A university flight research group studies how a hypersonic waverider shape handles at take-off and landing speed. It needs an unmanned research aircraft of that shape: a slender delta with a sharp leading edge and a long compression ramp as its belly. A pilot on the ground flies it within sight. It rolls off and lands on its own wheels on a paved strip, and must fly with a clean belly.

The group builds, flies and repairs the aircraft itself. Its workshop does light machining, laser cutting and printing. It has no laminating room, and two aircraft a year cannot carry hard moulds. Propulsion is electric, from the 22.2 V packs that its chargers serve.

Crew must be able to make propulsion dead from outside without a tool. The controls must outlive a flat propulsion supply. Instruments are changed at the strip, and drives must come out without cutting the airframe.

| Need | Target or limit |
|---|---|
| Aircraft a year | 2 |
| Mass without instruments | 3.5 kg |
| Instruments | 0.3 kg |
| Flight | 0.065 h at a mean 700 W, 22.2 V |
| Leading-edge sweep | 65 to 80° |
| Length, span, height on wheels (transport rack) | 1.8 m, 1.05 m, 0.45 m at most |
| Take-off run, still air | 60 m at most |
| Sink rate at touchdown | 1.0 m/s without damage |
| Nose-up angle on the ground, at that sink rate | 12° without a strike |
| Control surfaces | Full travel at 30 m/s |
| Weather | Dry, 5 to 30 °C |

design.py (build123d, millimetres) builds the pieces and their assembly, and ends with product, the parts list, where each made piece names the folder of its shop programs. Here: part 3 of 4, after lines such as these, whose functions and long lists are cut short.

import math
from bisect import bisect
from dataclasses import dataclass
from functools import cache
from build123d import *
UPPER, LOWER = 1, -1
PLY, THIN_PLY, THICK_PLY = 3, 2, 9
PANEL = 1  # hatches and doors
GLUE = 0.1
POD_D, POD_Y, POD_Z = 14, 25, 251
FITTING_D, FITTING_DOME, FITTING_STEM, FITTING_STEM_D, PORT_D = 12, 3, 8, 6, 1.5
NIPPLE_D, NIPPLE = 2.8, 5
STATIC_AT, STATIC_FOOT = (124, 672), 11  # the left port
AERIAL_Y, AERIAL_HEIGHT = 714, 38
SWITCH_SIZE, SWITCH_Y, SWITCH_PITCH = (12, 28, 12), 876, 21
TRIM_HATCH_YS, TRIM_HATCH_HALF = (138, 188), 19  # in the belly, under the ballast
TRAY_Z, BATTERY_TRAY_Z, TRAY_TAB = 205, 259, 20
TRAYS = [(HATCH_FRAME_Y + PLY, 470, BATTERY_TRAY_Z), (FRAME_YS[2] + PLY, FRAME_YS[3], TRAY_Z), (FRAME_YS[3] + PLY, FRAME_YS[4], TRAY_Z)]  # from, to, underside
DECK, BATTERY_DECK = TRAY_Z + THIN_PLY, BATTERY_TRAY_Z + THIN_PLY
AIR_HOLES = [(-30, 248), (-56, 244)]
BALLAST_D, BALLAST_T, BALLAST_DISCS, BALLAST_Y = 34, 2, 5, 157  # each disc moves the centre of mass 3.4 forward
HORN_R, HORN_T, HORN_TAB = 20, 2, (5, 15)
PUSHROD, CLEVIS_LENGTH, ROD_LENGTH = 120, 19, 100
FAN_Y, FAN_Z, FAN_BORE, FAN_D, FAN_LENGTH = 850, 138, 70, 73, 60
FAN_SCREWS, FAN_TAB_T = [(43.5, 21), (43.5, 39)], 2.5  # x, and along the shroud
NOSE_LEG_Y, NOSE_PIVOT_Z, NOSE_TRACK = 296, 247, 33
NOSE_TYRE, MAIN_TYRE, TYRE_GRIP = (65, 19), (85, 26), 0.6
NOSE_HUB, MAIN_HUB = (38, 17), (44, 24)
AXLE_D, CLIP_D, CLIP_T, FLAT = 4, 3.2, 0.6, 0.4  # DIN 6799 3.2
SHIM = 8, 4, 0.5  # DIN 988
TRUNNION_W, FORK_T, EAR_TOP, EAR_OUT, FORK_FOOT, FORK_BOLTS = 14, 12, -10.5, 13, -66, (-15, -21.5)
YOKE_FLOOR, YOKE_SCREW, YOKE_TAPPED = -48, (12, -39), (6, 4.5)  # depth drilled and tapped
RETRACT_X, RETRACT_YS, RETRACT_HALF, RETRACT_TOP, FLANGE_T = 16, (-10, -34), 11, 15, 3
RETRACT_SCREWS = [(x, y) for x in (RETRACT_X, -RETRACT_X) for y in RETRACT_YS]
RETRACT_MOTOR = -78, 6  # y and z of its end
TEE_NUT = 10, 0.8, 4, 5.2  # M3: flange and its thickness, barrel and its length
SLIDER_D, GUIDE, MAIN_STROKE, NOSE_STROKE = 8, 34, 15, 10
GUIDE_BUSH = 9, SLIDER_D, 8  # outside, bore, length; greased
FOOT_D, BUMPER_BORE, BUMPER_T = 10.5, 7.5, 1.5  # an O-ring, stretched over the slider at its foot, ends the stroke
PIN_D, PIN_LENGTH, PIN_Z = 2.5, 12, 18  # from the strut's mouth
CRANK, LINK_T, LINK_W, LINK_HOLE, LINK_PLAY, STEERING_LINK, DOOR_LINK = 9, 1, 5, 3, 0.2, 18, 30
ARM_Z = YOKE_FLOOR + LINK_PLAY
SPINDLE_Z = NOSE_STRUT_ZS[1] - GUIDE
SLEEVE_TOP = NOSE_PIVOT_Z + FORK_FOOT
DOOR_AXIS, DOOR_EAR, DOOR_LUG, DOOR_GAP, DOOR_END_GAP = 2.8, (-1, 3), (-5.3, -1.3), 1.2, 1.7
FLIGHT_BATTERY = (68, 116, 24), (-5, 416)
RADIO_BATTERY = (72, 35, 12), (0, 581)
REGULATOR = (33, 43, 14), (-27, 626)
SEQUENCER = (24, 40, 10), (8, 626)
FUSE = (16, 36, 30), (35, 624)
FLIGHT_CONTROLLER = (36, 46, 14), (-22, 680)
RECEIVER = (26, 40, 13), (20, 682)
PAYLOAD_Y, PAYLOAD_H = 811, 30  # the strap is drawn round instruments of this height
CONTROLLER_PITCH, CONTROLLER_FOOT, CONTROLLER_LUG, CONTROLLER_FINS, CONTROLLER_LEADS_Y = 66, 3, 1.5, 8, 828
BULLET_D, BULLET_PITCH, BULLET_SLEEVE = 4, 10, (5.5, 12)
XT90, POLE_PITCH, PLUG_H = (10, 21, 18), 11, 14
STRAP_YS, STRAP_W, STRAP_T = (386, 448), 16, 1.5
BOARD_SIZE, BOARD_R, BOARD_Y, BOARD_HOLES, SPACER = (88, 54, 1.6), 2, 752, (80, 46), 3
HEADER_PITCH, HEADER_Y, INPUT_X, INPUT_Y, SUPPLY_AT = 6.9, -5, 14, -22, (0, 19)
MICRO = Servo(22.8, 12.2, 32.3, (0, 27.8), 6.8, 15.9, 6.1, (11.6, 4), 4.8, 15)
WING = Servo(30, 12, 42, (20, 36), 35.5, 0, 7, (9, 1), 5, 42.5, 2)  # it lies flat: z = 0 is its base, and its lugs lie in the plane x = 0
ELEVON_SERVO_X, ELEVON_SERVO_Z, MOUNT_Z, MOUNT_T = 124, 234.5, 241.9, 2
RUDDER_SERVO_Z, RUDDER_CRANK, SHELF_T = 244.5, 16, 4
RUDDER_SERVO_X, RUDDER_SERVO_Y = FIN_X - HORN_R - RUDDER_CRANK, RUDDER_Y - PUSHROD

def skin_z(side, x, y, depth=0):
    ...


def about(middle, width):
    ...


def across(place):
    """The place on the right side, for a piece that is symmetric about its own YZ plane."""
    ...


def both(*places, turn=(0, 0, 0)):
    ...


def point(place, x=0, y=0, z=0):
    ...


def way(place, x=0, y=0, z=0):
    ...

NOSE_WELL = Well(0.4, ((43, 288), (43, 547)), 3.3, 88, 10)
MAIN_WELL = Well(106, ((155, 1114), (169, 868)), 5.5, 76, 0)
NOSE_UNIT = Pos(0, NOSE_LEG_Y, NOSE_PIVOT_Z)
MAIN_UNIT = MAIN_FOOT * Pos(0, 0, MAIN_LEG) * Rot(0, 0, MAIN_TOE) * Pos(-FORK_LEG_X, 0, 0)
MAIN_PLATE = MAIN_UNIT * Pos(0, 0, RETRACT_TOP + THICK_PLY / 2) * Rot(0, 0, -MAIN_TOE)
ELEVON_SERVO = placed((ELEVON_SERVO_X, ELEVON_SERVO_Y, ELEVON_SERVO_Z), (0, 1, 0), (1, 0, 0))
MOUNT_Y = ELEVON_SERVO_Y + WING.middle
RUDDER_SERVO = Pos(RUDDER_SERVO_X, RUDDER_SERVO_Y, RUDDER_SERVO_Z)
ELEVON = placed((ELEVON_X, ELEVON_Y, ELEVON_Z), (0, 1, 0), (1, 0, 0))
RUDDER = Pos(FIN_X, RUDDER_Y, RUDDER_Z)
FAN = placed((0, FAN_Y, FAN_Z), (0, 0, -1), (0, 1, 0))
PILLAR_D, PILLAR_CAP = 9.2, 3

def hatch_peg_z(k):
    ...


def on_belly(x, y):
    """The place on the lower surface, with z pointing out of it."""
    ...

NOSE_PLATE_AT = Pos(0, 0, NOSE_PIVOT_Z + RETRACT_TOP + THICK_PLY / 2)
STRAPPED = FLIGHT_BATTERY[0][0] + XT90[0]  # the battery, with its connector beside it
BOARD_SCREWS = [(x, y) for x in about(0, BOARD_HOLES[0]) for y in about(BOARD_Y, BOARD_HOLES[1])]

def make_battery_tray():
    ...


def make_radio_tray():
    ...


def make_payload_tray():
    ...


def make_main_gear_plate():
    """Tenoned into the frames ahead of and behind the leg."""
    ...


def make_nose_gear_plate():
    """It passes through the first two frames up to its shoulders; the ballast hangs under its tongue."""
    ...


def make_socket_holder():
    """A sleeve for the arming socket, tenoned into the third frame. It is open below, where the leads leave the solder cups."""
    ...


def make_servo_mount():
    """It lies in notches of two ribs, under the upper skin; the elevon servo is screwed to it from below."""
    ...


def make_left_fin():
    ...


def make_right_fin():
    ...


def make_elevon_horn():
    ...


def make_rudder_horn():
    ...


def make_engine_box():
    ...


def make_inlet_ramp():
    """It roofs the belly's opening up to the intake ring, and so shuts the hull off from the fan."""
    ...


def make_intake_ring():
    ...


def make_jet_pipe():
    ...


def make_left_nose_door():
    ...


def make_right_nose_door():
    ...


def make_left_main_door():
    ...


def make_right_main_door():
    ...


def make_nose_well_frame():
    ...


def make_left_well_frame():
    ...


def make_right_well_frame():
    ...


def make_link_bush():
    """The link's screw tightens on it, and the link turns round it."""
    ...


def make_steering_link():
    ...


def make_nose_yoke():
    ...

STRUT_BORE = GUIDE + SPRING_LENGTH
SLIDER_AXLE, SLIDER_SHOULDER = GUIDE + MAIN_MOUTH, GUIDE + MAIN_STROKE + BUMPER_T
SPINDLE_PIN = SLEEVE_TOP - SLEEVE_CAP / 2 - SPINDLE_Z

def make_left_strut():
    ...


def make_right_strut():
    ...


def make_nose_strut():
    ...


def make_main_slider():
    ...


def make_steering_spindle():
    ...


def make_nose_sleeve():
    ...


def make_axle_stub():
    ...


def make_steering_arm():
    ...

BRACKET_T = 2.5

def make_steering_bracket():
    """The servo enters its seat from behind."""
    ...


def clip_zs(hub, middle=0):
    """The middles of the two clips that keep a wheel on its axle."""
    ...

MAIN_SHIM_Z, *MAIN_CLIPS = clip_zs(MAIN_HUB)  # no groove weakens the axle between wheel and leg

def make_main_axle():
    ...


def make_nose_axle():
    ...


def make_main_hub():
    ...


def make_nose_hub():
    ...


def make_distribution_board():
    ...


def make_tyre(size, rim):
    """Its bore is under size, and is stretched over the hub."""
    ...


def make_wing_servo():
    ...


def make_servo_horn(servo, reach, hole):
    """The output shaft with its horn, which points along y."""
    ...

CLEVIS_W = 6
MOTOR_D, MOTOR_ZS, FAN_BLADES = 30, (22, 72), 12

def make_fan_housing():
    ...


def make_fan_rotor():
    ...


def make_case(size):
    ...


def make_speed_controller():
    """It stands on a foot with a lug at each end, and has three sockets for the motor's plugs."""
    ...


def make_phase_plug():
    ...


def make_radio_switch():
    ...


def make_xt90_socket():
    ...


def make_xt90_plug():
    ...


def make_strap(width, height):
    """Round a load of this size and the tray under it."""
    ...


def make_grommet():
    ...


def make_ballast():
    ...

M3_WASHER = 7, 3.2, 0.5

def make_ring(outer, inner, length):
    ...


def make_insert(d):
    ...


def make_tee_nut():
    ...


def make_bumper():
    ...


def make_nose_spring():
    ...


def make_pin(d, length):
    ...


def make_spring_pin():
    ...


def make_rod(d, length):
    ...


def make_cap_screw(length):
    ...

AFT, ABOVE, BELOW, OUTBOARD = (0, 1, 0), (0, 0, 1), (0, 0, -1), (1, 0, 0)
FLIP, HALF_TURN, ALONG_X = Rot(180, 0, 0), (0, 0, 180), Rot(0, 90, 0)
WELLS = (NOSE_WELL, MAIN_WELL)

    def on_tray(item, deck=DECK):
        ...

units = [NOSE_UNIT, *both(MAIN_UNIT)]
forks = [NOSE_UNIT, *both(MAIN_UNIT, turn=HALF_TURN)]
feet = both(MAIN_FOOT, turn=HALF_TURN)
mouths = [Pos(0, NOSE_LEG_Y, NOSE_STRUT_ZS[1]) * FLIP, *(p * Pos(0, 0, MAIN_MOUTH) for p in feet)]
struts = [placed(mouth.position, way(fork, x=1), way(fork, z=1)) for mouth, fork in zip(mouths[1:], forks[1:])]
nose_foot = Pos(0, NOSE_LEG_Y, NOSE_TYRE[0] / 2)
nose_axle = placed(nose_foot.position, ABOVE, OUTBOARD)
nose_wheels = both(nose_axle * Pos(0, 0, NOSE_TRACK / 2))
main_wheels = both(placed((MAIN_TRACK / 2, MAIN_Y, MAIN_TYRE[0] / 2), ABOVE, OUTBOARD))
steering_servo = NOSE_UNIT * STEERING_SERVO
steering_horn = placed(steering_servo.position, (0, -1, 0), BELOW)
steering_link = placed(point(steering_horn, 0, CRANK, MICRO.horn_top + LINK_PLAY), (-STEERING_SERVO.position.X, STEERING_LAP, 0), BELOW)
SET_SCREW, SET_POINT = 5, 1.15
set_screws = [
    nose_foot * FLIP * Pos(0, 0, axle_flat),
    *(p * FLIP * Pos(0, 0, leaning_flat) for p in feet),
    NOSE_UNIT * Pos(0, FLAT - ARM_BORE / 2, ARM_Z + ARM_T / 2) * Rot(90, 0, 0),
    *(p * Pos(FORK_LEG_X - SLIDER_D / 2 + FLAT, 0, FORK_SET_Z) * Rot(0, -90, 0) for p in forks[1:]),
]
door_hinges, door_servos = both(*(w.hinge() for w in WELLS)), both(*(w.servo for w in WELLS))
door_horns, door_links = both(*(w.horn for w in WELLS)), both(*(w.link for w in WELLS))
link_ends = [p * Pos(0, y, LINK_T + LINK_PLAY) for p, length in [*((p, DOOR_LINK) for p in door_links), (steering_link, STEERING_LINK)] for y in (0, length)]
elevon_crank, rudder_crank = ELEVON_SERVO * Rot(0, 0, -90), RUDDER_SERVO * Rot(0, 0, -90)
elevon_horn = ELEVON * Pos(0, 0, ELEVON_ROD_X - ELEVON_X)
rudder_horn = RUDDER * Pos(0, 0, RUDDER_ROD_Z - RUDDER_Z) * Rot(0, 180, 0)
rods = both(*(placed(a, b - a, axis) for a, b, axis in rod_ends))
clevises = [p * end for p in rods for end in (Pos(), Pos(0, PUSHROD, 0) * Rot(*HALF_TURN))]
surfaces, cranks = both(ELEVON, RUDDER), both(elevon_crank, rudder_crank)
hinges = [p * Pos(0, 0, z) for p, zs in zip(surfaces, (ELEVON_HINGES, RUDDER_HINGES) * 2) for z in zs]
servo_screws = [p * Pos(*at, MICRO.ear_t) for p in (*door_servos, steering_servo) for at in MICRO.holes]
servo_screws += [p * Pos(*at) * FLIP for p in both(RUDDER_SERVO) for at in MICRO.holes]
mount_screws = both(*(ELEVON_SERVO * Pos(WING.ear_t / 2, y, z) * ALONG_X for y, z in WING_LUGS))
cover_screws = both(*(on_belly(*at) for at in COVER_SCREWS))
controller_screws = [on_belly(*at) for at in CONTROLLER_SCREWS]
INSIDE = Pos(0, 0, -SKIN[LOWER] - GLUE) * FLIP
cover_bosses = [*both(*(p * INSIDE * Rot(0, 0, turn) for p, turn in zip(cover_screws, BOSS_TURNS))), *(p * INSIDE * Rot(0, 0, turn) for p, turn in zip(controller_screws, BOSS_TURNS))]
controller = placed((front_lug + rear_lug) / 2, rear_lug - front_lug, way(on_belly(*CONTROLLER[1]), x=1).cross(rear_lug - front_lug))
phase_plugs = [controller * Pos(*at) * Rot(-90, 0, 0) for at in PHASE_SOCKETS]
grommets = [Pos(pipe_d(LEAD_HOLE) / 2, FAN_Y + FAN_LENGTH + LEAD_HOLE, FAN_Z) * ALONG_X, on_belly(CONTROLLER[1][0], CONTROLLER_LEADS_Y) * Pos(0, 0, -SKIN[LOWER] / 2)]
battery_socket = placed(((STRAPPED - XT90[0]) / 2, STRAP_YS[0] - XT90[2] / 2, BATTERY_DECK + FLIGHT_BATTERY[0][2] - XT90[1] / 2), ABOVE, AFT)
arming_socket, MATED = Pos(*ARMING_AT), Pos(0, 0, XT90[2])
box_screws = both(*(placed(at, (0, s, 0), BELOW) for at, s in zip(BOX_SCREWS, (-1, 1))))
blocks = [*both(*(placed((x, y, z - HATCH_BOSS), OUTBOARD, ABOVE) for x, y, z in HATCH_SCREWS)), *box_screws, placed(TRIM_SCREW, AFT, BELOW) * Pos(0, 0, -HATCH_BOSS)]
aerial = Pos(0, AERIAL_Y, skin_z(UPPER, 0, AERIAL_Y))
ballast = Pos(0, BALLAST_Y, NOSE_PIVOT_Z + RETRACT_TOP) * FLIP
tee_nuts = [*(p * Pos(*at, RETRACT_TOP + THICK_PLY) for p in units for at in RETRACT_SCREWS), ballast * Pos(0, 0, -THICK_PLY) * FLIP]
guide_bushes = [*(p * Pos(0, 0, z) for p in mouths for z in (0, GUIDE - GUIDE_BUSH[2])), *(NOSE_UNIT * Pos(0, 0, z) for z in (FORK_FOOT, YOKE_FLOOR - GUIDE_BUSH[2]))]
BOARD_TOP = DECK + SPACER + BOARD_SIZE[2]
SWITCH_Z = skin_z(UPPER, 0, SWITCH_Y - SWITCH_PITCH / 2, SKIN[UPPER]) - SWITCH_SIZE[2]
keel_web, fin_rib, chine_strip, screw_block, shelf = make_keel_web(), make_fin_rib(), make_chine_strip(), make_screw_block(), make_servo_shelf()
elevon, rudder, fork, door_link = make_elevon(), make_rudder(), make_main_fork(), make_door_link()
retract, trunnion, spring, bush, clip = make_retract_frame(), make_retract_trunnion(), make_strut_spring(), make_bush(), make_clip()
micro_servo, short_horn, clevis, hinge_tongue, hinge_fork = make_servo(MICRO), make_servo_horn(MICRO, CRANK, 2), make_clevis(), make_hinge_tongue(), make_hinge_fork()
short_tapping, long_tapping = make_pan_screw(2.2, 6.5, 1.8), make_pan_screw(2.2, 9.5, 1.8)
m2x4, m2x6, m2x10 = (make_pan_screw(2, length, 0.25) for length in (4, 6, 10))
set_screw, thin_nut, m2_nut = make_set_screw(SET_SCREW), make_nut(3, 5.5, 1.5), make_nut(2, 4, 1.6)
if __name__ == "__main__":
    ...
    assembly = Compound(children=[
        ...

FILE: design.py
        Pos(0, 0, BATTERY_TRAY_Z) * make_battery_tray(),  # Battery tray-1
        Pos(0, 0, TRAY_Z) * make_radio_tray(),  # Radio tray-1
        Pos(0, 0, TRAY_Z) * make_payload_tray(),  # Payload tray-1
        NOSE_PLATE_AT * make_nose_gear_plate(),  # Nose gear plate-1
        *[p * make_main_gear_plate() for p in both(MAIN_PLATE, turn=(0, 180, 0))],  # Main gear plate
        *[p * make_tee_nut() for p in tee_nuts],  # Tee nut
        *[p * screw_block for p in blocks],  # Screw block
        *[p * make_insert(3) for p in blocks],  # Insert
        *[p * shelf for p in both(RUDDER_SERVO * Pos(0, MICRO.middle, 0), turn=HALF_TURN)],  # Servo shelf
        *[p * make_servo_mount() for p in both(Pos(0, MOUNT_Y, MOUNT_Z), turn=HALF_TURN)],  # Servo mount
        *[ballast * Pos(0, 0, k * BALLAST_T) * make_ballast() for k in range(BALLAST_DISCS)],  # Ballast
        ballast * Pos(0, 0, BALLAST_DISCS * BALLAST_T + M3_WASHER[2]) * make_cap_screw(20),  # Ballast bolt-1
        ballast * Pos(0, 0, BALLAST_DISCS * BALLAST_T) * make_ring(*M3_WASHER),  # Ballast washer-1
        Pos() * make_left_fin(),  # Left fin-1
        Pos() * make_right_fin(),  # Right fin-1
        *[p * elevon for p in both(ELEVON)],  # Elevon
        *[p * rudder for p in both(RUDDER)],  # Rudder
        *[p * make_elevon_horn() for p in both(elevon_horn, turn=(0, 180, 0))],  # Elevon horn
        *[p * make_rudder_horn() for p in both(rudder_horn, turn=(0, 180, 0))],  # Rudder horn
        *[p * hinge_tongue for p in hinges],  # Hinge tongue
        *[p * hinge_fork for p in hinges],  # Hinge fork
        *[p * make_wing_servo() for p in both(ELEVON_SERVO)],  # Elevon servo
        *[p * make_servo_horn(WING, HORN_R, 2.1) for p in both(elevon_crank)],  # Elevon servo horn
        *[p * micro_servo for p in both(RUDDER_SERVO)],  # Rudder servo
        *[p * make_servo_horn(MICRO, RUDDER_CRANK, 2.1) for p in both(rudder_crank)],  # Rudder servo horn
        *[p * Pos(0, (PUSHROD - ROD_LENGTH) / 2, 0) * Rot(90, 0, 0) * make_rod(3, ROD_LENGTH) for p in rods],  # Pushrod
        *[p * clevis for p in clevises],  # Clevis
        *[p * Pos(0, CLEVIS_LENGTH, 0) * Rot(-90, 0, 0) * thin_nut for p in clevises],  # Clevis nut
        *[p * Pos(0, 0, CLEVIS_W / 2) * m2x6 for p in clevises],  # Clevis screw, thread lock
        *[p * short_tapping for p in servo_screws],  # Servo screw
        *[p * long_tapping for p in mount_screws],  # Mount screw
        Pos() * make_engine_box(),  # Engine box-1
        Pos() * make_inlet_ramp(),  # Inlet ramp-1
        *[p * Pos(0, 0, PILLAR_CAP) * make_cap_screw(8) for p in box_screws],  # Box screw
        FAN * make_fan_housing(),  # Fan housing-1
        FAN * make_fan_rotor(),  # Fan rotor-1
        FAN * make_intake_ring(),  # Intake ring-1
        FAN * Pos(0, 0, FAN_LENGTH) * make_jet_pipe(),  # Jet pipe-1
        *[p * make_grommet() for p in grommets],  # Grommet
        *[p * long_tapping for p in both(*(Pos(x, FAN_Y + along, FAN_Z + FAN_TAB_T / 2) for x, along in FAN_SCREWS))],  # Fan screw
        *[p * retract for p in units],  # Retract frame
        *[p * trunnion for p in units],  # Retract trunnion
        *[p * Pos(*at, RETRACT_TOP - FLANGE_T) * FLIP * make_cap_screw(12) for p in units for at in RETRACT_SCREWS],  # Retract screw, thread lock
        NOSE_UNIT * make_nose_yoke(),  # Nose yoke-1
        *[p * fork for p in forks[1:]],  # Main fork
        *[p * Pos(-EAR_OUT, 0, z) * Rot(0, -90, 0) * make_cap_screw(25) for p in forks for z in FORK_BOLTS],  # Fork bolt, thread lock
        mouths[0] * make_nose_strut(),  # Nose strut-1
        struts[0] * make_left_strut(),  # Left strut-1
        struts[1] * make_right_strut(),  # Right strut-1
        *[p * make_ring(*GUIDE_BUSH) for p in guide_bushes],  # Guide bush
        mouths[0] * Pos(0, 0, GUIDE) * make_nose_spring(),  # Nose spring-1
        *[p * Pos(0, 0, GUIDE) * spring for p in mouths[1:]],  # Strut spring
        *[p * Pos(0, 0, -MAIN_STROKE - BUMPER_T / 2) * make_bumper() for p in mouths[1:]],  # Bumper
        *[p * Pos(-PIN_LENGTH / 2, 0, PIN_Z) * ALONG_X * make_pin(PIN_D, PIN_LENGTH) for p in mouths],  # Guide pin
        Pos(-PIN_LENGTH / 2, NOSE_LEG_Y, SPINDLE_Z + SPINDLE_PIN) * ALONG_X * make_spring_pin(),  # Cross pin-1
        Pos(0, NOSE_LEG_Y, SPINDLE_Z) * make_steering_spindle(),  # Steering spindle-1
        *[p * Pos(0, 0, SLIDER_AXLE) * FLIP * make_main_slider() for p in feet],  # Main slider
        Pos(0, NOSE_LEG_Y, SLEEVE_TOP) * make_nose_sleeve(),  # Nose sleeve-1
        nose_foot * make_axle_stub(),  # Axle stub-1
        nose_axle * make_nose_axle(),  # Nose axle-1
        *[p * make_main_axle() for p in main_wheels],  # Main axle
        *[p * Pos(0, 0, SET_SCREW) * set_screw for p in set_screws],  # Set screw, thread lock
        *[p * make_nose_hub() for p in nose_wheels],  # Nose hub
        *[p * make_main_hub() for p in main_wheels],  # Main hub
        *[p * make_tyre(NOSE_TYRE, NOSE_HUB) for p in nose_wheels],  # Nose tyre
        *[p * make_tyre(MAIN_TYRE, MAIN_HUB) for p in main_wheels],  # Main tyre
        *[p * end * Pos(0, 0, size[1] / 2) * bush for wheels, size in ((nose_wheels, NOSE_HUB), (main_wheels, MAIN_HUB)) for p in wheels for end in (Pos(), FLIP)],  # Wheel bush
        *[p * Pos(0, 0, z - CLIP_T / 2) * clip for wheels, zs in ((nose_wheels, clip_zs(NOSE_HUB)), (main_wheels, MAIN_CLIPS)) for p in wheels for z in zs],  # Axle clip
        *[p * Pos(0, 0, MAIN_SHIM_Z + CLIP_T / 2 - SHIM[2]) * make_ring(*SHIM) for p in main_wheels],  # Axle shim
        NOSE_UNIT * Pos(0, 0, ARM_Z) * make_steering_arm(),  # Steering arm-1
        NOSE_UNIT * make_steering_bracket(),  # Steering bracket-1
        *[p * m2x6 for p in both(NOSE_UNIT * Pos(YOKE_SCREW[0], FORK_T / 2 + BRACKET_T, YOKE_SCREW[1]) * Rot(-90, 0, 0))],  # Bracket screw
        steering_servo * micro_servo,  # Steering servo-1
        steering_horn * short_horn,  # Steering servo horn-1
        steering_link * make_steering_link(),  # Steering link-1
        Pos() * make_nose_well_frame(),  # Nose well frame-1
        Pos() * make_left_well_frame(),  # Left well frame-1
        Pos() * make_right_well_frame(),  # Right well frame-1
        NOSE_WELL.opened * make_left_nose_door(),  # Left nose door-1
        MAIN_WELL.opened * make_left_main_door(),  # Left main door-1
        across(NOSE_WELL.opened) * make_right_nose_door(),  # Right nose door-1
        across(MAIN_WELL.opened) * make_right_main_door(),  # Right main door-1
        *[p * Pos(0, 0, DOOR_LUG[0]) * make_pin(2, 8) for p in both(*(w.hinge(end) for w in WELLS for end in (0, 1)))],  # Door pin
        *[p * make_insert(2) for p in both(*(w.opened * w.eye for w in WELLS))],  # Door insert
        *[p * micro_servo for p in door_servos],  # Door servo
        *[p * short_horn for p in door_horns],  # Door servo horn
        *[p * door_link for p in door_links],  # Door link
        *[p * FLIP * make_link_bush() for p in link_ends],  # Link bush
        *[p * m2x4 for p in link_ends],  # Link screw, thread lock
        on_tray(FLIGHT_BATTERY, BATTERY_DECK) * make_case(FLIGHT_BATTERY[0]),  # Flight battery-1
        on_tray(RADIO_BATTERY) * make_case(RADIO_BATTERY[0]),  # Radio battery-1
        battery_socket * make_xt90_socket(),  # Battery socket-1
        battery_socket * MATED * make_xt90_plug(),  # Battery plug-1
        *[Pos(0, y, BATTERY_DECK) * make_strap(STRAPPED, FLIGHT_BATTERY[0][2]) for y in STRAP_YS],  # Battery strap
        on_tray(RADIO_BATTERY) * make_strap(RADIO_BATTERY[0][0], RADIO_BATTERY[0][2]),  # Radio strap-1
        Pos(0, PAYLOAD_Y, DECK) * make_strap(STRAPPED, PAYLOAD_H),  # Instrument strap-1
        controller * make_speed_controller(),  # Speed controller-1
        *[p * Pos(0, 0, CONTROLLER_LUG + 2.5 * GLUE) * long_tapping for p in controller_screws],  # Controller screw
        *[p * make_phase_plug() for p in phase_plugs],  # Phase plug
        on_tray(REGULATOR) * make_case(REGULATOR[0]),  # Regulator-1
        Pos(0, SWITCH_Y, SWITCH_Z) * make_radio_switch(),  # Radio switch-1
        *[Pos(0, y, skin_z(UPPER, 0, y)) * m2x4 for y in about(SWITCH_Y, SWITCH_PITCH)],  # Switch screw
        on_tray(FUSE) * make_case(FUSE[0]),  # Main fuse-1
        arming_socket * make_socket_holder(),  # Socket holder-1
        arming_socket * make_xt90_socket(),  # Arming socket-1
        arming_socket * MATED * make_xt90_plug(),  # Arming plug-1
        on_tray(RECEIVER) * make_case(RECEIVER[0]),  # Receiver-1
        on_tray(SEQUENCER) * make_case(SEQUENCER[0]),  # Gear sequencer-1
        on_tray(FLIGHT_CONTROLLER) * make_case(FLIGHT_CONTROLLER[0]),  # Flight controller-1
        Pos(0, BOARD_Y, DECK + SPACER) * make_distribution_board(),  # Distribution board-1
        *[Pos(*at, DECK) * make_ring(5, 2.7, SPACER) for at in BOARD_SCREWS],  # Board spacer
        *[Pos(*at, BOARD_TOP) * m2x10 for at in BOARD_SCREWS],  # Board screw
        *[Pos(*at, TRAY_Z) * FLIP * m2_nut for at in BOARD_SCREWS],  # Board nut
    ])

    def some(name, *numbers):
        return [f"{name}-{k}" for k in numbers]

    def batch(name, k, count):
        """The k-th set of so many copies."""
        return some(name, *range((k - 1) * count + 1, k * count + 1))

    def pivot(k):
        return [f"Link bush-{k}", f"{LINK_SCREW}-{k}"]

    def put(copies, source=ABOVE, travel=40):
        return {"put": [copies] if isinstance(copies, str) else copies, "from": source, "travel": travel}

    def moved_in(copy, *moves):
        return {"put": [copy], "path": moves}

    def group(name, first, *steps):
        return {"group": name, "steps": [{"put": [first] if isinstance(first, str) else first}, *steps]}

    def hinge(name, on, moves, place, limits=None, axis=(0, 0, 1), **more):
        return {"name": name, "type": "hinge", "on": on, "moves": moves, "at": place.position, "axis": way(place, *axis), **({"range": limits} if limits else {}), **more}

    def drive(joint, unit, output, k, rated, peak, speed, **more):
        return {"joint": joint, "by": [f"{unit}-{k}", f"{output}-{k}"], "rated": rated, "peak": peak, "speed": speed, **more}

    def cable(d, colour, *points, side=1):
        """Points are on the airframe, unless a body is named first."""
        spots = [Vector(side * p[-3], *p[-2:]) for p in points]
        runs = [(b - a).normalized() for a, b in zip(spots, spots[1:])]
        ways = [(a + b).normalized() for a, b in zip([runs[0], *runs], [*runs, runs[-1]])]
        return {"d": d, "finish": f"{colour} rubber", "through": [[p[0] if len(p) > 3 else "airframe", spot, on] for p, spot, on in zip(points, spots, ways)]}

    def terminal(item, x=0, y=0):
        """Two points that rise from the top of a unit on its tray."""
        (_, _, high), (x0, y0) = item
        return [(x0 + x, y0 + y, DECK + high + rise) for rise in (0, 9)]

    def header(x, y=HEADER_Y):
        return [(x, BOARD_Y + y, BOARD_TOP + rise) for rise in (0, 18)]

    def output(k):
        return header((k + 0.5) * HEADER_PITCH)

    SIDES = {"left": 1, "right": -1}
    DOORS = ["left nose door", "left main door", "right nose door", "right main door"]
    CONTROLS = ["left elevon", "left rudder", "right elevon", "right rudder"]
    WHEELS = ["left nose wheel", "right nose wheel", "left main wheel", "right main wheel"]
    STRUTS = ["Left strut-1", "Right strut-1"]
    FRAMES = [*(f"Frame {k}-1" for k in range(1, 8)), "Rear spar-1", "Hatch frame-1", "Gear frame-1"]
    DECKS, HATCHES = ([f"{bay} {kind}-1" for bay in ("Battery", "Radio", "Payload")] for kind in ("tray", "hatch"))
    INNER_RIBS, OUTER_RIBS, PLATES = some("Inner wing rib", 1, 2), some("Outer wing rib", 1, 2), ["Nose gear plate-1", *some("Main gear plate", 1, 2)]
    WELL_FRAMES = ["Nose well frame-1", "Left well frame-1", "Nose well frame-1", "Right well frame-1"]
    HUBS, TYRES = ([*some(f"Nose {kind}", 1, 2), *some(f"Main {kind}", 1, 2)] for kind in ("hub", "tyre"))
    SHELLS, WEBS, RIBS, STRIPS = ["Upper shell-1", "Lower shell-1"], some("Keel web", 1, 2), some("Fin rib", 1, 2), some("Chine strip", 1, 2)
    SET, BOLT, RETRACT_SCREW, LINK_SCREW, CLEVIS_SCREW = (f"{name}, thread lock" for name in ("Set screw", "Fork bolt", "Retract screw", "Link screw", "Clevis screw"))
    PADDED = ["Regulator-1", "Main fuse-1", "Receiver-1", "Gear sequencer-1", "Flight controller-1"]

    bodies = {
        "airframe": [],
        "nose leg": ["Retract trunnion-1", "Nose yoke-1", *batch("Guide bush", 4, 2), *batch(BOLT, 1, 2), "Steering bracket-1", *some("Bracket screw", 1, 2), "Steering servo-1", *batch("Servo screw", 5, 2)],
        "nose spindle": ["Steering spindle-1", "Nose sleeve-1", "Cross pin-1", "Steering arm-1", f"{SET}-4", *pivot(10)],
        "nose strut": ["Nose strut-1", *batch("Guide bush", 1, 2), "Nose spring-1", "Guide pin-1", "Axle stub-1", "Nose axle-1", f"{SET}-1", *batch("Axle clip", 1, 4)],
        "steering horn": ["Steering servo horn-1", *pivot(9)],
        "steering link": ["Steering link-1"],
        "fan": ["Fan rotor-1"],
    }
    joints = [
        hinge("nose retraction", "airframe", "nose leg", NOSE_UNIT, [0, 90], OUTBOARD, lifted=True),
        hinge("steering", "nose leg", "nose spindle", NOSE_UNIT * Pos(0, 0, YOKE_FLOOR), [-30, 30]),
        hinge("steering servo", "nose leg", "steering horn", steering_horn),
        hinge("steering link", "steering horn", "steering link", steering_link),
        {"name": "nose spring", "type": "slide", "on": "nose spindle", "moves": "nose strut", "at": mouths[0].position, "axis": ABOVE, "range": [0, NOSE_STROKE]},
        hinge("fan", "airframe", "fan", FAN),
    ]
    loops = [{"between": ["steering link", "nose spindle"], "at": point(steering_link, y=STEERING_LINK), "axis": ABOVE}]
    stops = [{"joint": "nose spring", "at": at, "between": ["Guide pin-1", "Steering spindle-1"]} for at in (0, NOSE_STROKE)]
    springs = [{"copy": "Nose spring-1", "from": ["nose spindle", point(mouths[0], z=GUIDE)], "to": ["nose strut", point(mouths[0], z=STRUT_BORE)]}]
    drives = [
        *(drive(f"{leg} retraction", "Retract frame", "Retract trunnion", k, 0.6, 1, 22, brake=True)
          for k, leg in enumerate(("nose", *SIDES), 1)),
        drive("steering", "Steering servo", "Steering servo horn", 1, 0.22, 0.6, 300),
        drive("fan", "Fan housing", "Fan rotor", 1, 0.22, 0.27, 252000),
    ]

    for k, side in enumerate(SIDES, 1):
        leg, foot, mouth = f"{side} leg", f"{side} slider", mouths[k]
        bodies[leg] = [f"Retract trunnion-{k + 1}", f"Main fork-{k}", *batch(BOLT, k + 1, 2), STRUTS[k - 1], *batch("Guide bush", k + 1, 2), f"Strut spring-{k}",
                       f"Guide pin-{k + 1}", f"{SET}-{k + 4}"]
        bodies[foot] = [f"Main slider-{k}", f"Main axle-{k}", f"{SET}-{k + 1}", f"Bumper-{k}", f"Axle shim-{k}", f"Axle clip-{k + 4}"]
        joints += [hinge(f"{side} retraction", "airframe", leg, units[k], [0, 90], OUTBOARD, lifted=True),
                   {"name": f"{side} spring", "type": "slide", "on": leg, "moves": foot, "at": mouth.position, "axis": way(mouth, z=1), "range": [0, MAIN_STROKE]}]
        stops += [{"joint": f"{side} spring", "at": 0, "between": [f"Main slider-{k}", f"Guide pin-{k + 1}"]},
                  {"joint": f"{side} spring", "at": MAIN_STROKE, "between": [f"Bumper-{k}", STRUTS[k - 1]]}]
        springs.append({"copy": f"Strut spring-{k}", "from": [foot, point(mouth, z=GUIDE)], "to": [leg, point(mouth, z=STRUT_BORE)]})
    for k, (name, on, place) in enumerate(zip(WHEELS, ("nose strut", "nose strut", "left slider", "right slider"), nose_wheels + main_wheels), 1):
        bodies[name] = [HUBS[k - 1], TYRES[k - 1], *batch("Wheel bush", k, 2)]
        joints.append(hinge(name, on, name, Pos(place.position), axis=OUTBOARD))
    shut = {name: sign * well.hand * well.swing for name, well, sign in zip(DOORS, WELLS * 2, (1, 1, -1, -1))}
    for k, (name, leg) in enumerate(zip(DOORS, ("nose", "left", "nose", "right")), 1):
        bodies[name] = [f"{name.capitalize()}-1", f"Door insert-{k}", *pivot(2 * k)]
        bodies[f"{name} horn"], bodies[f"{name} link"] = [f"Door servo horn-{k}", *pivot(2 * k - 1)], [f"Door link-{k}"]
        joints += [hinge(name, "airframe", name, door_hinges[k - 1], sorted((0, shut[name])), after={f"{leg} retraction": 90}, lifted=True),
                   hinge(f"{name} servo", "airframe", f"{name} horn", door_horns[k - 1]),
                   hinge(f"{name} link", f"{name} horn", f"{name} link", door_links[k - 1])]
        loops.append({"between": [f"{name} link", name], "at": point(door_links[k - 1], y=DOOR_LINK), "axis": way(door_links[k - 1], z=1)})
        stops.append({"joint": name, "at": shut[name], "between": [bodies[name][0], WELL_FRAMES[k - 1]]})
        drives.append(drive(name, "Door servo", "Door servo horn", k, 0.17, 0.5, 60))
    for k, name in enumerate(CONTROLS, 1):
        kind, n = name.split()[1].capitalize(), (k + 1) // 2
        throw, rated, peak, speed = {"Elevon": (20, 0.33, 1, 350), "Rudder": (25, 0.2, 0.6, 400)}[kind]
        bodies[name] = [f"{kind}-{n}", f"{kind} horn-{n}", *batch("Hinge fork", k, 3)]
        bodies[f"{name} crank"] = [f"{kind} servo horn-{n}"]
        bodies[f"{name} rod"] = [f"Pushrod-{k}", *batch("Clevis", k, 2), *batch("Clevis nut", k, 2), *batch(CLEVIS_SCREW, k, 2)]
        joints += [hinge(name, "airframe", name, hinges[3 * k - 2], [-throw, throw]),
                   hinge(f"{name} servo", "airframe", f"{name} crank", cranks[k - 1]),
                   hinge(f"{name} rod", f"{name} crank", f"{name} rod", rods[k - 1])]
        loops.append({"between": [f"{name} rod", name], "at": point(rods[k - 1], y=PUSHROD), "axis": way(rods[k - 1], z=1)})
        drives.append(drive(name, f"{kind} servo", f"{kind} servo horn", n, rated, peak, speed))

    bonded = [
        *((a, b) for a in FRAMES for b in (*WEBS, *STRIPS)),
        *((a, b) for a in FRAMES[5:7] for b in (*RIBS, *INNER_RIBS, *OUTER_RIBS)),
        *((f"Spar doubler-{k}", b) for k in (1, 2) for b in ("Rear spar-1", RIBS[k - 1], INNER_RIBS[k - 1], OUTER_RIBS[k - 1])),
        *(("Gear frame-1", b) for b in (*INNER_RIBS, *PLATES[1:])),
        *((a, b) for a in (*DECKS, WELL_FRAMES[0]) for b in WEBS),
        *((a, b) for a in SHELLS for b in (*STRIPS, *WEBS, *FRAMES, *RIBS, *INNER_RIBS, *OUTER_RIBS, "Nose cone-1", "Tail cone-1")),  # with a polyurethane that stays elastic
        *((PLATES[0], b) for b in FRAMES[:2]), *((a, FRAMES[4]) for a in PLATES[1:]),
        *zip(batch("Screw block", 1, len(blocks)), (*[WEBS[0]] * 3, *[WEBS[1]] * 3, *FRAMES[4:6] * 2, FRAMES[0])),
        *((f"Servo shelf-{k}", f"{b}-{k}") for k in (1, 2) for b in ("Keel web", "Fin rib")),
        *((f"Servo mount-{k}", b) for k in (1, 2) for b in (RIBS[k - 1], INNER_RIBS[k - 1], SHELLS[0])),
        *((fin, b) for fin, rib in zip(("Left fin-1", "Right fin-1"), RIBS) for b in (rib, SHELLS[0])),
        *((f"{kind} horn-{k}", f"{kind}-{k}") for kind in ("Elevon", "Rudder") for k in (1, 2)),
        *((a, b) for k, b in enumerate(("Rear spar-1", "Left fin-1", "Rear spar-1", "Right fin-1"), 1) for a in batch("Hinge tongue", k, 3)),
        *((a, b) for k, b in enumerate(("Elevon-1", "Rudder-1", "Elevon-2", "Rudder-2"), 1) for a in batch("Hinge fork", k, 3)),
        *((a, SHELLS[1]) for a in (*WELL_FRAMES[1:], *batch("Cover boss", 1, len(cover_bosses)), *some("Static port", 1, 2), "Inlet ramp-1")),
        *((a, b) for k, b in enumerate(WELL_FRAMES, 1) for a in batch("Door pin", k, 2)),
        *((a, DECKS[1]) for a in PADDED),  # they sit on foam tape and peel off
        ("Socket holder-1", FRAMES[2]), ("Arming socket-1", "Socket holder-1"), ("Inlet ramp-1", FRAMES[4]), ("Tail cone-1", "Rear spar-1"),
        ("Oval panel-1", SHELLS[0]), ("Nose fitting-1", "Nose cone-1"),
        ("Intake ring-1", "Fan housing-1"), ("Jet pipe-1", "Fan housing-1"),  # with silicone, so that the fan can be changed
    ]
    pressed = [
        *zip(batch("Insert", 1, len(blocks)), batch("Screw block", 1, len(blocks))),  # set with heat
        *zip(batch("Guide pin", 1, 3), ("Nose strut-1", *STRUTS)),  # with retaining compound
        *((a, b) for k, b in enumerate(("Nose strut-1", *STRUTS, "Nose yoke-1"), 1) for a in batch("Guide bush", k, 2)),
        *((a, b) for k, b in enumerate(PLATES, 1) for a in batch("Tee nut", k, 4)), (f"Tee nut-{len(tee_nuts)}", PLATES[0]),
        *zip(TYRES, HUBS),  # stretched over the hub's lips
        ("Grommet-2", "Lower shell-1"),
        *((f"Door insert-{k}", bodies[name][0]) for k, name in enumerate(DOORS, 1)),  # set with heat
        *((a, b) for k, b in enumerate(HUBS, 1) for a in batch("Wheel bush", k, 2)),
        ("Cross pin-1", "Nose sleeve-1"), ("Cross pin-1", "Steering spindle-1"), ("Axle stub-1", "Nose strut-1"),
        *((f"{name} plug-1", f"{name} socket-1") for name in ("Arming", "Battery")),  # held by their sprung contacts and pulled by hand
        *((a, "Speed controller-1") for a in batch("Phase plug", 1, 3)),  # likewise
    ]

    def wheel_on(k):
        place = (nose_wheels + main_wheels)[k - 1]
        out, side = way(place, z=1), way(place, x=-1)
        inner, outer = (put(f"Axle clip-{2 * k - 1}", side, 12), 2 * k) if k < 3 else (put(f"Axle shim-{k - 2}", out), k + 2)
        return [inner, put(f"@{WHEELS[k - 1]}", out), put(f"Axle clip-{outer}", side, 8)]

    def bushes_in(k):
        return [put(name, way(mouths[k - 1], z=-1)) for name in batch("Guide bush", k, 2)[::-1]]

    def retract_in(k):
        unit = units[k - 1]
        out = [way(unit, y=72)] if k == 1 else [way(unit, y=58), way(unit, z=-7), way(forks[k - 1], x=12)]
        return [moved_in(f"@retract {k}", way(unit, z=-6), *out, way(unit, z=-130)), put(batch(RETRACT_SCREW, k, 4), way(unit, z=-1), 70)]

    order = [
        # The skeleton
        {"put": ["Keel web-1"]}, put(DECKS, (-1, 0, 0)), put("Keel web-2", (-1, 0, 0)), put(FRAMES[0], (0, -1, 0)), put(FRAMES[1], ABOVE, 100),
        moved_in(PLATES[0], (0, 110, 0), (0, 0, 60)), put([*FRAMES[2:4], "Hatch frame-1"], ABOVE, 200),
        group("gear bay", FRAMES[4], put(PLATES[1:], AFT), put("Gear frame-1", AFT)), put("@gear bay", ABOVE, 200),
        put(INNER_RIBS, AFT, 20), put(FRAMES[5], ABOVE, 200), put(RIBS + OUTER_RIBS, AFT, 20), put(FRAMES[6], ABOVE, 150),
        put(some("Servo shelf", 1, 2)), put(some("Servo mount", 1, 2)), put(some("Spar doubler", 1, 2), AFT), put(FRAMES[7], AFT),
        *(put(strip, (s, 0, 0)) for strip, s in zip(STRIPS, SIDES.values())),
        *(put(f"Tee nut-{k}", way(p, z=1), 10) for k, p in enumerate(tee_nuts, 1)),
        *(step for k, p in enumerate(blocks, 1) for step in (put(f"Screw block-{k}", way(p, y=-1), 10), put(f"Insert-{k}", way(p, z=1), 10))),
        put("Socket holder-1", AFT, 10),
        # Wheels, legs and retracts
        *(group(name, HUBS[k - 1], put(f"Wheel bush-{2 * k - 1}", way(p, z=1)), put(f"Wheel bush-{2 * k}", way(p, z=-1)), put(TYRES[k - 1], way(p, z=1)))
          for k, (name, p) in enumerate(zip(WHEELS, nose_wheels + main_wheels), 1)),
        group("yoke", "Nose yoke-1", put("Guide bush-8", BELOW), put("Guide bush-7", BELOW)),
        group("retract 1", "Nose strut-1", put("Axle stub-1", BELOW), *bushes_in(1), put("Nose spring-1", ABOVE, 80), put("Steering spindle-1"), put("Guide pin-1", OUTBOARD),
              put("Nose sleeve-1", ABOVE, 60), put("Cross pin-1", OUTBOARD), put("@yoke"), moved_in("Steering arm-1", (0, 0, 8), (0, 30, 0)),
              put(f"{SET}-4", (0, -1, 0)), put("Steering bracket-1", AFT), put(some("Bracket screw", 1, 2), AFT),
              put(["Steering servo-1", "Steering servo horn-1"], AFT), put(batch("Servo screw", 5, 2), BELOW, 12),
              put("Steering link-1", BELOW, 10), put(batch("Link bush", 5, 2), BELOW, 10), put(batch(LINK_SCREW, 5, 2), BELOW, 10),
              put(["Retract frame-1", "Retract trunnion-1"]), put(batch(BOLT, 1, 2), (-1, 0, 0))),
        *(group(f"retract {k + 1}", [f"Retract frame-{k + 1}", f"Retract trunnion-{k + 1}"], put(f"Main fork-{k}", way(forks[k], z=-1)),
                put(batch(BOLT, k + 1, 2), way(forks[k], x=-1))) for k in (1, 2)),
        # Equipment
        {"put": PADDED, "path": [(0, 0, 30), (0, -15, 0), (0, 0, 80)]}, put("Arming socket-1"),
        put(batch("Board spacer", 1, 4), ABOVE, 10), put("Distribution board-1", ABOVE, 30), put(batch("Board screw", 1, 4), ABOVE, 15), put(batch("Board nut", 1, 4), BELOW, 10),
        # The shells, with the doors
        *(group(name, bodies[name][0], put(f"Door insert-{k}", way(p, z=1), 8)) for k, (name, p) in enumerate(zip(DOORS, door_hinges), 1)),
        group("belly", "Lower shell-1", put(WELL_FRAMES[1:], ABOVE, 120), put([*batch("Cover boss", 1, len(cover_bosses)), *some("Static port", 1, 2), "Inlet ramp-1"]),
              put("Grommet-2", way(grommets[1], z=1), 15), *(step for k, (name, p) in enumerate(zip(DOORS, door_hinges), 1) for step in (
            put([f"Door servo-{k}", f"Door servo horn-{k}"], way(door_servos[k - 1], x=-math.copysign(1, shut[name])), 25), put(batch("Servo screw", k, 2), way(p, z=1), 8),
            put(f"@{name}", way(p, 1 / math.tan(math.radians(shut[name])), -1), 30),
            moved_in(f"Door pin-{2 * k - 1}", way(p, z=10), way(p, y=60)), put(f"Door pin-{2 * k}", way(p, z=-1), 10),
            put(f"Door link-{k}", way(p, z=1), 10), put(batch("Link bush", k, 2), way(p, z=1), 10), put(batch(LINK_SCREW, k, 2), way(p, z=1), 10)))),
        put("@belly", BELOW, 280),
        group("back", "Upper shell-1", put("Oval panel-1", BELOW), put("Aerial-1"), put("Aerial nut-1", BELOW), put("Radio switch-1", BELOW), put(some("Switch screw", 1, 2))),
        put("@back", ABOVE, 100),
        put("Nose cone-1", (0, -1, 0)), put("Nose fitting-1", (0, -1, 0)), put("Tail cone-1", AFT), put(["Left fin-1", "Right fin-1"], ABOVE, 80),
        # Retracts and tail servos go into the closed airframe, the way they are changed
        *(step for k in (1, 2, 3) for step in retract_in(k)),
        *(step for k in (1, 2) for step in (
            put([f"Elevon servo-{k}", f"Elevon servo horn-{k}"], BELOW, 60), put(batch("Mount screw", k, 4), BELOW, 50),
            put(f"Rudder servo-{k}", BELOW, 60), put(batch("Servo screw", 5 + k, 2), BELOW, 50))),
        put(["Left servo cover-1", "Right servo cover-1"], BELOW), *(put(f"Cover screw-{k}", way(p, z=1), 12) for k, p in enumerate(cover_screws, 1)),
        # Control surfaces
        put(some("Rudder servo horn", 1, 2)),
        *(step for k, (name, p) in enumerate(zip(CONTROLS, both(elevon_horn, rudder_horn, turn=(0, 180, 0))), 1) for step in (
            group(name, bodies[name][0], put(bodies[name][1], way(p, x=1)), *(put(list(pair), (0, -1, 0)) for pair in zip(batch("Hinge tongue", k, 3), batch("Hinge fork", k, 3)))),
            put(f"@{name}", AFT),
            group(f"{name} rod", f"Pushrod-{k}", *(put(f"{piece}-{n}", way(clevises[n - 1], y=-1)) for n in (2 * k - 1, 2 * k) for piece in ("Clevis nut", "Clevis"))),
            moved_in(f"@{name} rod", *([(0, 0, -30)] if k % 2 else [way(p, x=7.5), (0, 8, 0), (0, 0, 130)])), put(batch(CLEVIS_SCREW, k, 2), way(rods[k - 1], z=1), 10))),
        # Struts and wheels
        put("Nose axle-1", OUTBOARD), put(f"{SET}-1", BELOW, 12), *wheel_on(1), *wheel_on(2),
        *(step for k, (p, s) in enumerate(zip(feet, SIDES.values()), 1) for step in (
            group(f"slider {k}", f"Main slider-{k}", put(f"Bumper-{k}", way(p, z=1), 60)),
            group(f"strut {k}", STRUTS[k - 1], *bushes_in(k + 1), put(f"Strut spring-{k}", way(p, z=-1), 80), put(f"@slider {k}", way(p, z=-1)), put(f"Guide pin-{k + 1}", way(p, x=1)),
                  put(f"Main axle-{k}", (s, 0, 0)), put(f"{SET}-{k + 1}", way(p, z=-1), 12)),
            put(f"@strut {k}", way(p, z=-1), 20), put(f"{SET}-{k + 4}", way(forks[k], x=-1), 10), *wheel_on(k + 2))),
        # Fan, batteries and hatches
        put("Speed controller-1", way(controller, z=1)), *(put(f"Controller screw-{k}", way(p, z=1), 30) for k, p in enumerate(controller_screws, 1)),
        group("fan unit", ["Fan housing-1", "Fan rotor-1"], put("Intake ring-1", (0, -1, 0)), put("Jet pipe-1", AFT), put("Grommet-1", OUTBOARD, 15)),
        group("engine", "Engine box-1", put("@fan unit", ABOVE, 100), put(batch("Fan screw", 1, 4))),
        put(batch("Phase plug", 1, 3), way(controller, y=1), 15), put("@engine", BELOW, 90), put(batch("Box screw", 1, 4), BELOW, 80),
        put(["Radio battery-1", "Flight battery-1"], ABOVE, 110), group("battery connector", "Battery socket-1", put("Battery plug-1", AFT, 15)), put("@battery connector"),
        {"put": [*some("Battery strap", 1, 2), "Radio strap-1", "Instrument strap-1"], "in_place": "threaded"},
        *({**moved_in(name, (0, 8, 0.5), (0, 0, 40)), "turn": {"at": (0, TRAYS[k][0] - PLY / 2, hatch_peg_z(k)), "axis": OUTBOARD, "angle": 4.2}} for k, name in enumerate(HATCHES)),
        put(batch("Hatch screw", 1, 6), ABOVE, 15),
        # The finished aircraft is balanced, and armed last
        *(put(name, BELOW) for name in (*batch("Ballast", 1, BALLAST_DISCS), "Ballast washer-1", "Ballast bolt-1")),
        {**moved_in("Trim hatch-1", (0, 4.5, -1.2), (0, 0, -40)), "turn": {"at": (0, TRIM_HATCH_YS[0], skin_z(LOWER, 0, TRIM_HATCH_YS[0])), "axis": OUTBOARD, "angle": -12}},
        put("Hatch screw-7", BELOW, 15), put("Arming plug-1"),
    ]

    # Rails
    #   22.2 V, 63 A: flight battery - its shrouded socket - battery plug - 80 A fuse - arming socket and loop plug - speed controller - three plugs - fan.
    #   The loop plug stands through the skin: it goes in last, and pulling it cuts the fan from outside, without a tool.
    #   The controller's fins stand in the air that passes through the engine box beside the fan. The fan's leads have slack to lower the box.
    #   7.4 V, 18 A: radio battery, with its protection board - regulator, which the radio switch turns on.
    #   6 V, 20 A: regulator - distribution board (1000 uF) - flight controller, receiver, sequencer, and a resettable fuse for each of twelve drives.
    # Signals
    #   Receiver - flight controller: commands up, telemetry down. The controller damps roll, pitch and yaw, flies the control laws and logs.
    #   It gives the throttle (off on loss of signal); elevons, rudders and steering through the board; and gear to the sequencer (down on loss
    #   of signal), once it has centred the steering. Sequencer: retracts, nose doors and main doors through the board.
    #   Each servo and retract holds its own driver and has one three-core lead. Air lines join the pitot port and both static ports to the controller.
    def points(place, *spots):
        return [tuple(point(place, *at)) for at in spots]

    def pole(place, s, *zs):
        return points(place, *((0, s * POLE_PITCH / 2, z) for z in zs))

    def to_controller(x, y):
        return points(grommets[1], *((x, y, z) for z in (-14, -3, CONTROLLER_FOOT)))

    PLUG_END = XT90[2] + PLUG_H
    forward = [(24, 722, 250), (47, 670, 262), (57, 620, 268), (58, 556, 266), (54, 500, 244), (57, 400, 246), (59, 348, 252)]
    aft = [(47, 780, 252), (66, 815, 260), (70, 845, 262), (70, 906, 262)]
    cables = [
        *(cable(4.5, colour, *points(battery_socket, (XT90[0] / 2, s * POLE_PITCH / 2, -14)), *pole(battery_socket, s, -5, 0)) for s, colour in ((1, "red"), (-1, "black"))),
        cable(4.5, "red", *pole(battery_socket, 1, PLUG_END, PLUG_END + 6), (47, 432, 275), (61, 470, 266), (64, 530, 254), (64, 570, 252), (50, 596, 256), *terminal(FUSE, 0, -8)[::-1]),
        cable(4.5, "red", *terminal(FUSE, 0, 8), (50, 630, 255), (68, 618, 240), (82, 600, 227), *pole(arming_socket, 1, -12, 0)),
        cable(4.5, "red", *pole(arming_socket, 1, PLUG_END), *points(arming_socket, (0, 11, PLUG_END + 14), (0, 0, PLUG_END + 26), (0, -11, PLUG_END + 14)), *pole(arming_socket, -1, PLUG_END)),
        cable(4.5, "red", *pole(arming_socket, -1, 0, -16), (85, 584, 216), (78, 615, 211), (72, 720, 208), (66, 800, 200), *to_controller(-2.3, -1)),
        cable(4.5, "black", *pole(battery_socket, -1, PLUG_END, PLUG_END + 6), (47, 432, 268), (62, 470, 258), (70, 530, 240), (70, 570, 232), (67, 640, 214), (66, 720, 208), (61, 800, 200),
              *to_controller(2.3, -1)),
        *(cable(4.5, colour, *points(plug, (0, 0, BULLET_SLEEVE[1]), (0, 0, 30)), (78 - 5 * s, 975, 128), (66, 1000 - 5 * s, 120), (54 + 5 * s, 975, 120), (58 + 2.3 * s, 948, 132 + up),
                *points(grommets[0], (-up, -2.3 * s, 8), (-up, -2.3 * s, -10)), (10, FAN_Y + MOTOR_ZS[1], FAN_Z + 5 * s))
          for plug, s, up, colour in zip(phase_plugs, (-1, 0, 1), (-1.3, 2.6, -1.3), ("red", "yellow", "black"))),
        cable(4, "red", *terminal(RADIO_BATTERY, -27, 12), (-27, 603, 238), *terminal(REGULATOR, 0, -13)[::-1]),
        cable(4, "red", *terminal(REGULATOR, -8, 16), (-35, 665, 243), (-32, 722, 246), (-16, 764, 246), *header(*SUPPLY_AT)[::-1]),
        cable(2, "red", *terminal(REGULATOR, 8, 16), (-20, 670, 256), (-32, 735, 272), (-36, 800, 272), (-26, 845, 270), (0, SWITCH_Y, SWITCH_Z - 9), (0, SWITCH_Y, SWITCH_Z)),
        cable(2, "orange", *terminal(FLIGHT_CONTROLLER, 14, 12), (4, 720, 243), (30, 775, 244), (47, 800, 232), (56, 824, 204), *to_controller(0, 3)),
        cable(2, "orange", *terminal(FLIGHT_CONTROLLER, 12, -18), (-4, 651, 235), *terminal(SEQUENCER, -6, 14)[::-1]),
        cable(2, "orange", *terminal(RECEIVER, -8, 0), (2, 681, 235), *terminal(FLIGHT_CONTROLLER, 14, 0)[::-1]),
        cable(3, "grey", *terminal(FLIGHT_CONTROLLER, 4, 18), (-16, 714, 239), *header(-INPUT_X, INPUT_Y)[::-1]),
        cable(3, "grey", *terminal(SEQUENCER, 6, 14), (18, 662, 238), (16, 714, 239), *header(INPUT_X, INPUT_Y)[::-1]),
        cable(2, "black", *terminal(RECEIVER, 6, 14), (12, 706, 262), (0, AERIAL_Y, 282), (0, AERIAL_Y, aerial.position.Z - 6)),
        cable(3, "white", (0, POD_Y + FITTING_STEM + NIPPLE, POD_Z), (0, 82, POD_Z), (0, 92, POD_Z), (-24, 135, 248), *((AIR_HOLES[0][0], y, AIR_HOLES[0][1]) for y in (180, 200)),
              (-46, 220, 246), *((AIR_HOLES[1][0], y, AIR_HOLES[1][1]) for y in (240, 256)), (-66, 350, 238), (-66, 600, 238), (-47, 650, 236), *terminal(FLIGHT_CONTROLLER, -6, -18)[::-1]),
        *(cable(3, "white", *points(on_belly(*STATIC_AT) * INSIDE, (0, 0, PANEL + NIPPLE), (0, 0, 18)), (90, 672, 240), (47, 672, 244), (s * x + 12, 672, 241), (s * x, 672, 230),
                (s * x, 672, DECK + FLIGHT_CONTROLLER[0][2]), side=s) for s, x in ((1, -18), (-1, -24))),
        cable(2, "orange", *output(0), *forward, (47, 322, 264), (34, 298, 273), (29, 270, 273), (27, 254, 259), *points(NOSE_UNIT, (18, -43, RETRACT_MOTOR[1]), (9, -43, RETRACT_MOTOR[1]))),
        cable(2, "orange", *output(0), *forward, (47, 330, 250), (28, 320, 247),
              *(("nose leg", -x, y, z) for x, y, z in points(steering_servo, *((0, MICRO.axis - MICRO.length - out, -12) for out in (10, 0)))), side=-1),
        *(lead for s in SIDES.values() for lead in (
            cable(2, "orange", *output(1), *((x + 2, y, z - 2) for x, y, z in forward), (58, 300, 256), (47, 278, 262), *points(NOSE_WELL.servo, (0, 14, -11), (0, MICRO.axis, -12)), side=s),
            cable(2, "orange", *output(2), *((x - 3, y, z + 3) for x, y, z in aft), (66, 1145, 245), (66, 1315, 238), (76, 1390, 233),
                  (RUDDER_SERVO_X, RUDDER_SERVO_Y + MICRO.axis - MICRO.length, 233), side=s),
            cable(2, "orange", *output(3), *aft, (72, 1145, 242), (80, 1315, 234), (102, 1360, 232), (116, MOUNT_Y, 232), (ELEVON_SERVO_X, MOUNT_Y, 232), side=s),
            cable(2, "orange", *output(4), *((x + 3, y, z - 3) for x, y, z in aft), (80, 1080, 246), (96, 1130, 226), *points(MAIN_WELL.servo, (0, 20, -12), (0, MICRO.axis, -12)), side=s),
            cable(2, "orange", *output(5), (54, 752, 240), (110, 772, 228), *points(MAIN_UNIT, (0, RETRACT_MOTOR[0] - 12, RETRACT_MOTOR[1]), (0, *RETRACT_MOTOR)), side=s))),
    ]

    def made(material, finish, *names, **more):
        return {name: {"folder": name.lower().replace(" ", "_"), "material": material, "finish": finish, **more} for name in names}

    def bought(name, material, finish, grams, **more):
        return {"bought": name, "material": material, "finish": finish, "grams": grams, **more}

    def thread(d, start, end, male=False):
        return {"male": male, "d": d, "pitch": {2: 0.4, 3: 0.5, 4: 0.7}[d], "from": start, "to": end}

    RED, WHITE = "#c41c34 paint", "white paint"
    RETRACT = "electric retract unit for 5 kg, 6 V, 1.2 A stalled, gear motor and lead screw, 90 deg, 1 N m, locks at both ends, limit switches"
    MICRO_SERVO = "hobby servo micro 20 g, digital, steel gears, potentiometer, 6 V, 0.5 N m"
    WING_SERVO = "flat wing servo 30 x 12, digital, steel gears, potentiometer, 6 V, 1 N m, with a single horn"
    FAN_UNIT, HINGE_POINT = "ducted fan 70 mm, 12 blades, brushless motor 2852 2200 KV, 22.2 V 1400 W, 21 N thrust", "hinge point 3 mm, nylon with steel pin"
    horn_thread = [thread(2, (0, CRANK, MICRO.horn_top), (0, CRANK, MICRO.horn_top - HORN_T))]
    gear_up = {f"{leg} retraction": 90 for leg in ("nose", *SIDES)}

    product = {
        "name": "Waverider X-plane, unmanned fixed-wing research aircraft",
        "yearly": 2,
        "pieces": {
            **made("ABS", RED, "Upper shell"),
            **made("ABS", WHITE, "Lower shell"),
            **made("PA12", RED, "Battery hatch", "Radio hatch", "Payload hatch", "Nose cone", "Tail cone", "Left fin", "Right fin", "Rudder", "Elevon"),
            **made("PA12", WHITE, "Engine box", "Left nose door", "Right nose door", inside="black paint"),
            **made("PA12", "black paint", "Left main door", "Right main door"),
            **made("PA12", "white plastic", "Screw block", "Cover boss", "Servo shelf", "Servo mount", "Socket holder", "Steering bracket"),
            **made("PA12", WHITE, "Left servo cover", "Right servo cover", "Trim hatch"),
            **made("PA12", "black plastic", "Nose well frame", "Left well frame", "Right well frame", "Jet pipe", "Inlet ramp", "Static port"),
            **made("PA12", "#a9adb2 paint", "Intake ring"),
            **made("resin", "#14162c plastic", "Oval panel"),
            **made("plywood", "plywood", *(name[:-2] for name in FRAMES + DECKS + PLATES), "Keel web", "Fin rib", "Inner wing rib", "Outer wing rib"),
            **made("plywood", "black paint", "Frame 6"),  # it shows through the main wells
            **made("plywood", WHITE, "Chine strip"),
            **made("spruce", "spruce", "Spar doubler"),
            **made("phenolic laminate", "#8a5a2b plastic", "Elevon horn", "Rudder horn"),
            **made("aluminium 7075-T6", WHITE, "Nose yoke", "Main fork", "Nose strut", "Left strut", "Right strut"),
            **made("aluminium 6061-T6", "aluminium", "Nose sleeve", "Steering arm", "Nose hub", "Main hub", "Nose fitting"),
            **made("aluminium 7075-T6", "aluminium", "Main slider"),
            **made("stainless steel 303", "stainless steel", "Steering spindle", "Axle stub"),
            **made("stainless steel 420", "stainless steel", "Nose axle", "Main axle"),
            **made("stainless steel 304", "stainless steel", "Door link", "Steering link"),
            **made("brass C360", "brass", "Link bush"),
            **made("spring steel", "steel", "Strut spring", "Nose spring"),
            **made("FR4", "green plastic", "Distribution board"),
            "Retract frame": bought(RETRACT, "aluminium", "black paint", 57),
            "Retract trunnion": bought(RETRACT, "aluminium", "aluminium", 13),
            "Elevon servo": bought(WING_SERVO, "aluminium", "black paint", 30),
            "Elevon servo horn": bought(WING_SERVO, "aluminium", "aluminium", 2),
            "Rudder servo": bought(f"{MICRO_SERVO}, long horn", "aluminium", "black paint", 18.5),
            "Rudder servo horn": bought(f"{MICRO_SERVO}, long horn", "aluminium", "aluminium", 1.5),
            "Door servo": bought(f"{MICRO_SERVO}, reversible", "aluminium", "black paint", 18.5),
            "Door servo horn": bought(f"{MICRO_SERVO}, reversible", "aluminium", "aluminium", 1.3, threads=horn_thread),
            "Steering servo": bought(MICRO_SERVO, "aluminium", "black paint", 18.5),
            "Steering servo horn": bought(MICRO_SERVO, "aluminium", "aluminium", 1.3, threads=horn_thread),
            "Fan housing": bought(FAN_UNIT, "pa6, glass-filled", "dark grey plastic", 180),
            "Fan rotor": bought(FAN_UNIT, "pa6, glass-filled", "#8e9ca6 plastic", 28),
            "Hinge tongue": bought(HINGE_POINT, "pa6", "white plastic", 0.15),
            "Hinge fork": bought(HINGE_POINT, "pa6", "white plastic", 0.15),
            "Clevis": bought("model clevis M3 for an M2 screw pin", "aluminium", "aluminium", 1.2, threads=[
                thread(3, (0, CLEVIS_LENGTH, 0), (0, 8, 0)), thread(2, (0, 0, -HORN_T / 2 - 0.15), (0, 0, -CLEVIS_W / 2))]),
            "Nose tyre": bought("model aircraft tyre 65 x 19, hollow", "rubber", "black rubber", 18),
            "Main tyre": bought("model aircraft tyre 85 x 26, hollow", "rubber", "black rubber", 38),
            "Flight battery": bought("lithium polymer battery 6S, 22.2 V 2.6 Ah, 45 C, with balance lead", "lithium polymer", "#2d56a8 plastic", 400),
            "Radio battery": bought("lithium polymer battery 2S, 7.4 V 1 Ah, 35 C, with 30 A protection board", "lithium polymer", "#d9b021 plastic", 60),
            "Battery strap": bought("hook and loop strap 16 x 250", "fabric", "black fabric", 3),
            "Radio strap": bought("hook and loop strap 16 x 220", "fabric", "black fabric", 2.6),
            "Instrument strap": bought("hook and loop strap 16 x 300", "fabric", "black fabric", 3.6),
            "Speed controller": bought("brushless speed controller 80 A, 22.2 V, potted, with heat sink and 4 mm motor sockets", "aluminium", "black paint", 62),
            "Phase plug": bought("bullet plug 4 mm, 70 A, sleeved", "pa6", "black plastic", 1.5),
            "Regulator": bought("switching regulator 7.4 V to 6 V, 20 A, with an input for its switch", "FR4", "#2d56a8 plastic", 29),
            "Radio switch": bought("slide switch harness 10 A", "pa6", "black plastic", 8, threads=[
                thread(2, (0, y, SWITCH_SIZE[2]), (0, y, SWITCH_SIZE[2] - 5)) for y in about(0, SWITCH_PITCH)]),
            **{f"{name} {half}": bought(f"XT90 {half}, 90 A", "pa6", "yellow plastic", 7) for name in ("Arming", "Battery") for half in ("socket", "plug")},
            "Main fuse": bought("maxi blade fuse 80 A in its holder", "pa6", "black plastic", 20),
            "Receiver": bought("radio receiver, 8 channels, 6 V, with failsafe, telemetry and aerial socket", "ABS", "black plastic", 14),
            "Gear sequencer": bought("gear and door sequencer, 6 V", "ABS", "dark grey plastic", 10),
            "Flight controller": bought("flight controller with gyros, accelerometers, pitot and static pressure sensors and a log, 6 V", "ABS", "orange plastic", 28),
            "Aerial": bought("whip aerial 2.4 GHz, M4 base", "stainless steel", "stainless steel", 2, threads=[thread(4, (0, 0, 0), (0, 0, -6), male=True)]),
            "Grommet": bought("rubber grommet, bore 10, for a hole of 14 in a wall of 1.5", "rubber", "black rubber", 1),
            "Ballast": bought("lead trim disc 34 x 2, 20 g", "lead", "dark grey paint", 20),
            "Tee nut": bought("tee nut M3 x 6, four prongs, flange 10", "steel", "zinc steel", 0.7, threads=[thread(3, (0, 0, -TEE_NUT[3]), (0, 0, TEE_NUT[1]))]),
            "Guide bush": bought("plain bush 8 x 9 x 8, plastic, greased", "filled pa6 with solid lubricant", "dark grey plastic", 0.15),
            "Axle shim": bought("shim ring 4 x 8 x 0.5, DIN 988", "stainless steel", "stainless steel", 0.15),
            "Cross pin": bought("slotted spring pin ISO 8752, 2.5 x 12", "spring steel", "blackened steel", 0.3),  # 2.8 across until it is driven in
            "Wheel bush": bought("flanged plain bush 4 x 5.5 x 6, flange 9.5, plastic", "filled pa6 with solid lubricant", "dark grey plastic", 0.15),
            "Board spacer": bought("round spacer M2.5 x 3, bore 2.7, outside 5, nylon", "pa6", "natural white nylon", 0.05),
            **{name: {"bought": size} for name, size in {
                "Hatch screw": "ISO10642 M3x10", "Box screw": "ISO4762 M3x8", BOLT: "ISO4762 M3x25", "Ballast bolt": "ISO4762 M3x20", "Ballast washer": "ISO7089 M3",
                SET: "ISO4026 M3x5", LINK_SCREW: "ISO7045 M2x4", CLEVIS_SCREW: "ISO7045 M2x6", "Bracket screw": "ISO7045 M2x6",
                "Servo screw": "TAPPING 2.2x6.5", "Mount screw": "TAPPING 2.2x9.5", "Controller screw": "TAPPING 2.2x9.5", "Fan screw": "TAPPING 2.2x9.5", "Cover screw": "TAPPING 2.2x9.5",
                RETRACT_SCREW: "ISO4762 M3x12", "Board screw": "ISO7045 M2x10", "Switch screw": "ISO7045 M2x4", "Board nut": "ISO4032 M2",
                "Aerial nut": "ISO4035 M4", "Clevis nut": "ISO4035 M3", "Insert": "INSERT M3x4", "Pushrod": "ROD M3x100",
                "Door pin": "ISO2338 2x8", "Guide pin": "ISO2338 2.5x12", "Bumper": "ORING 7.5x1.5", "Door insert": "INSERT M2x4", "Axle clip": "DIN6799 3.2"}.items()},
        },
        "bodies": bodies,
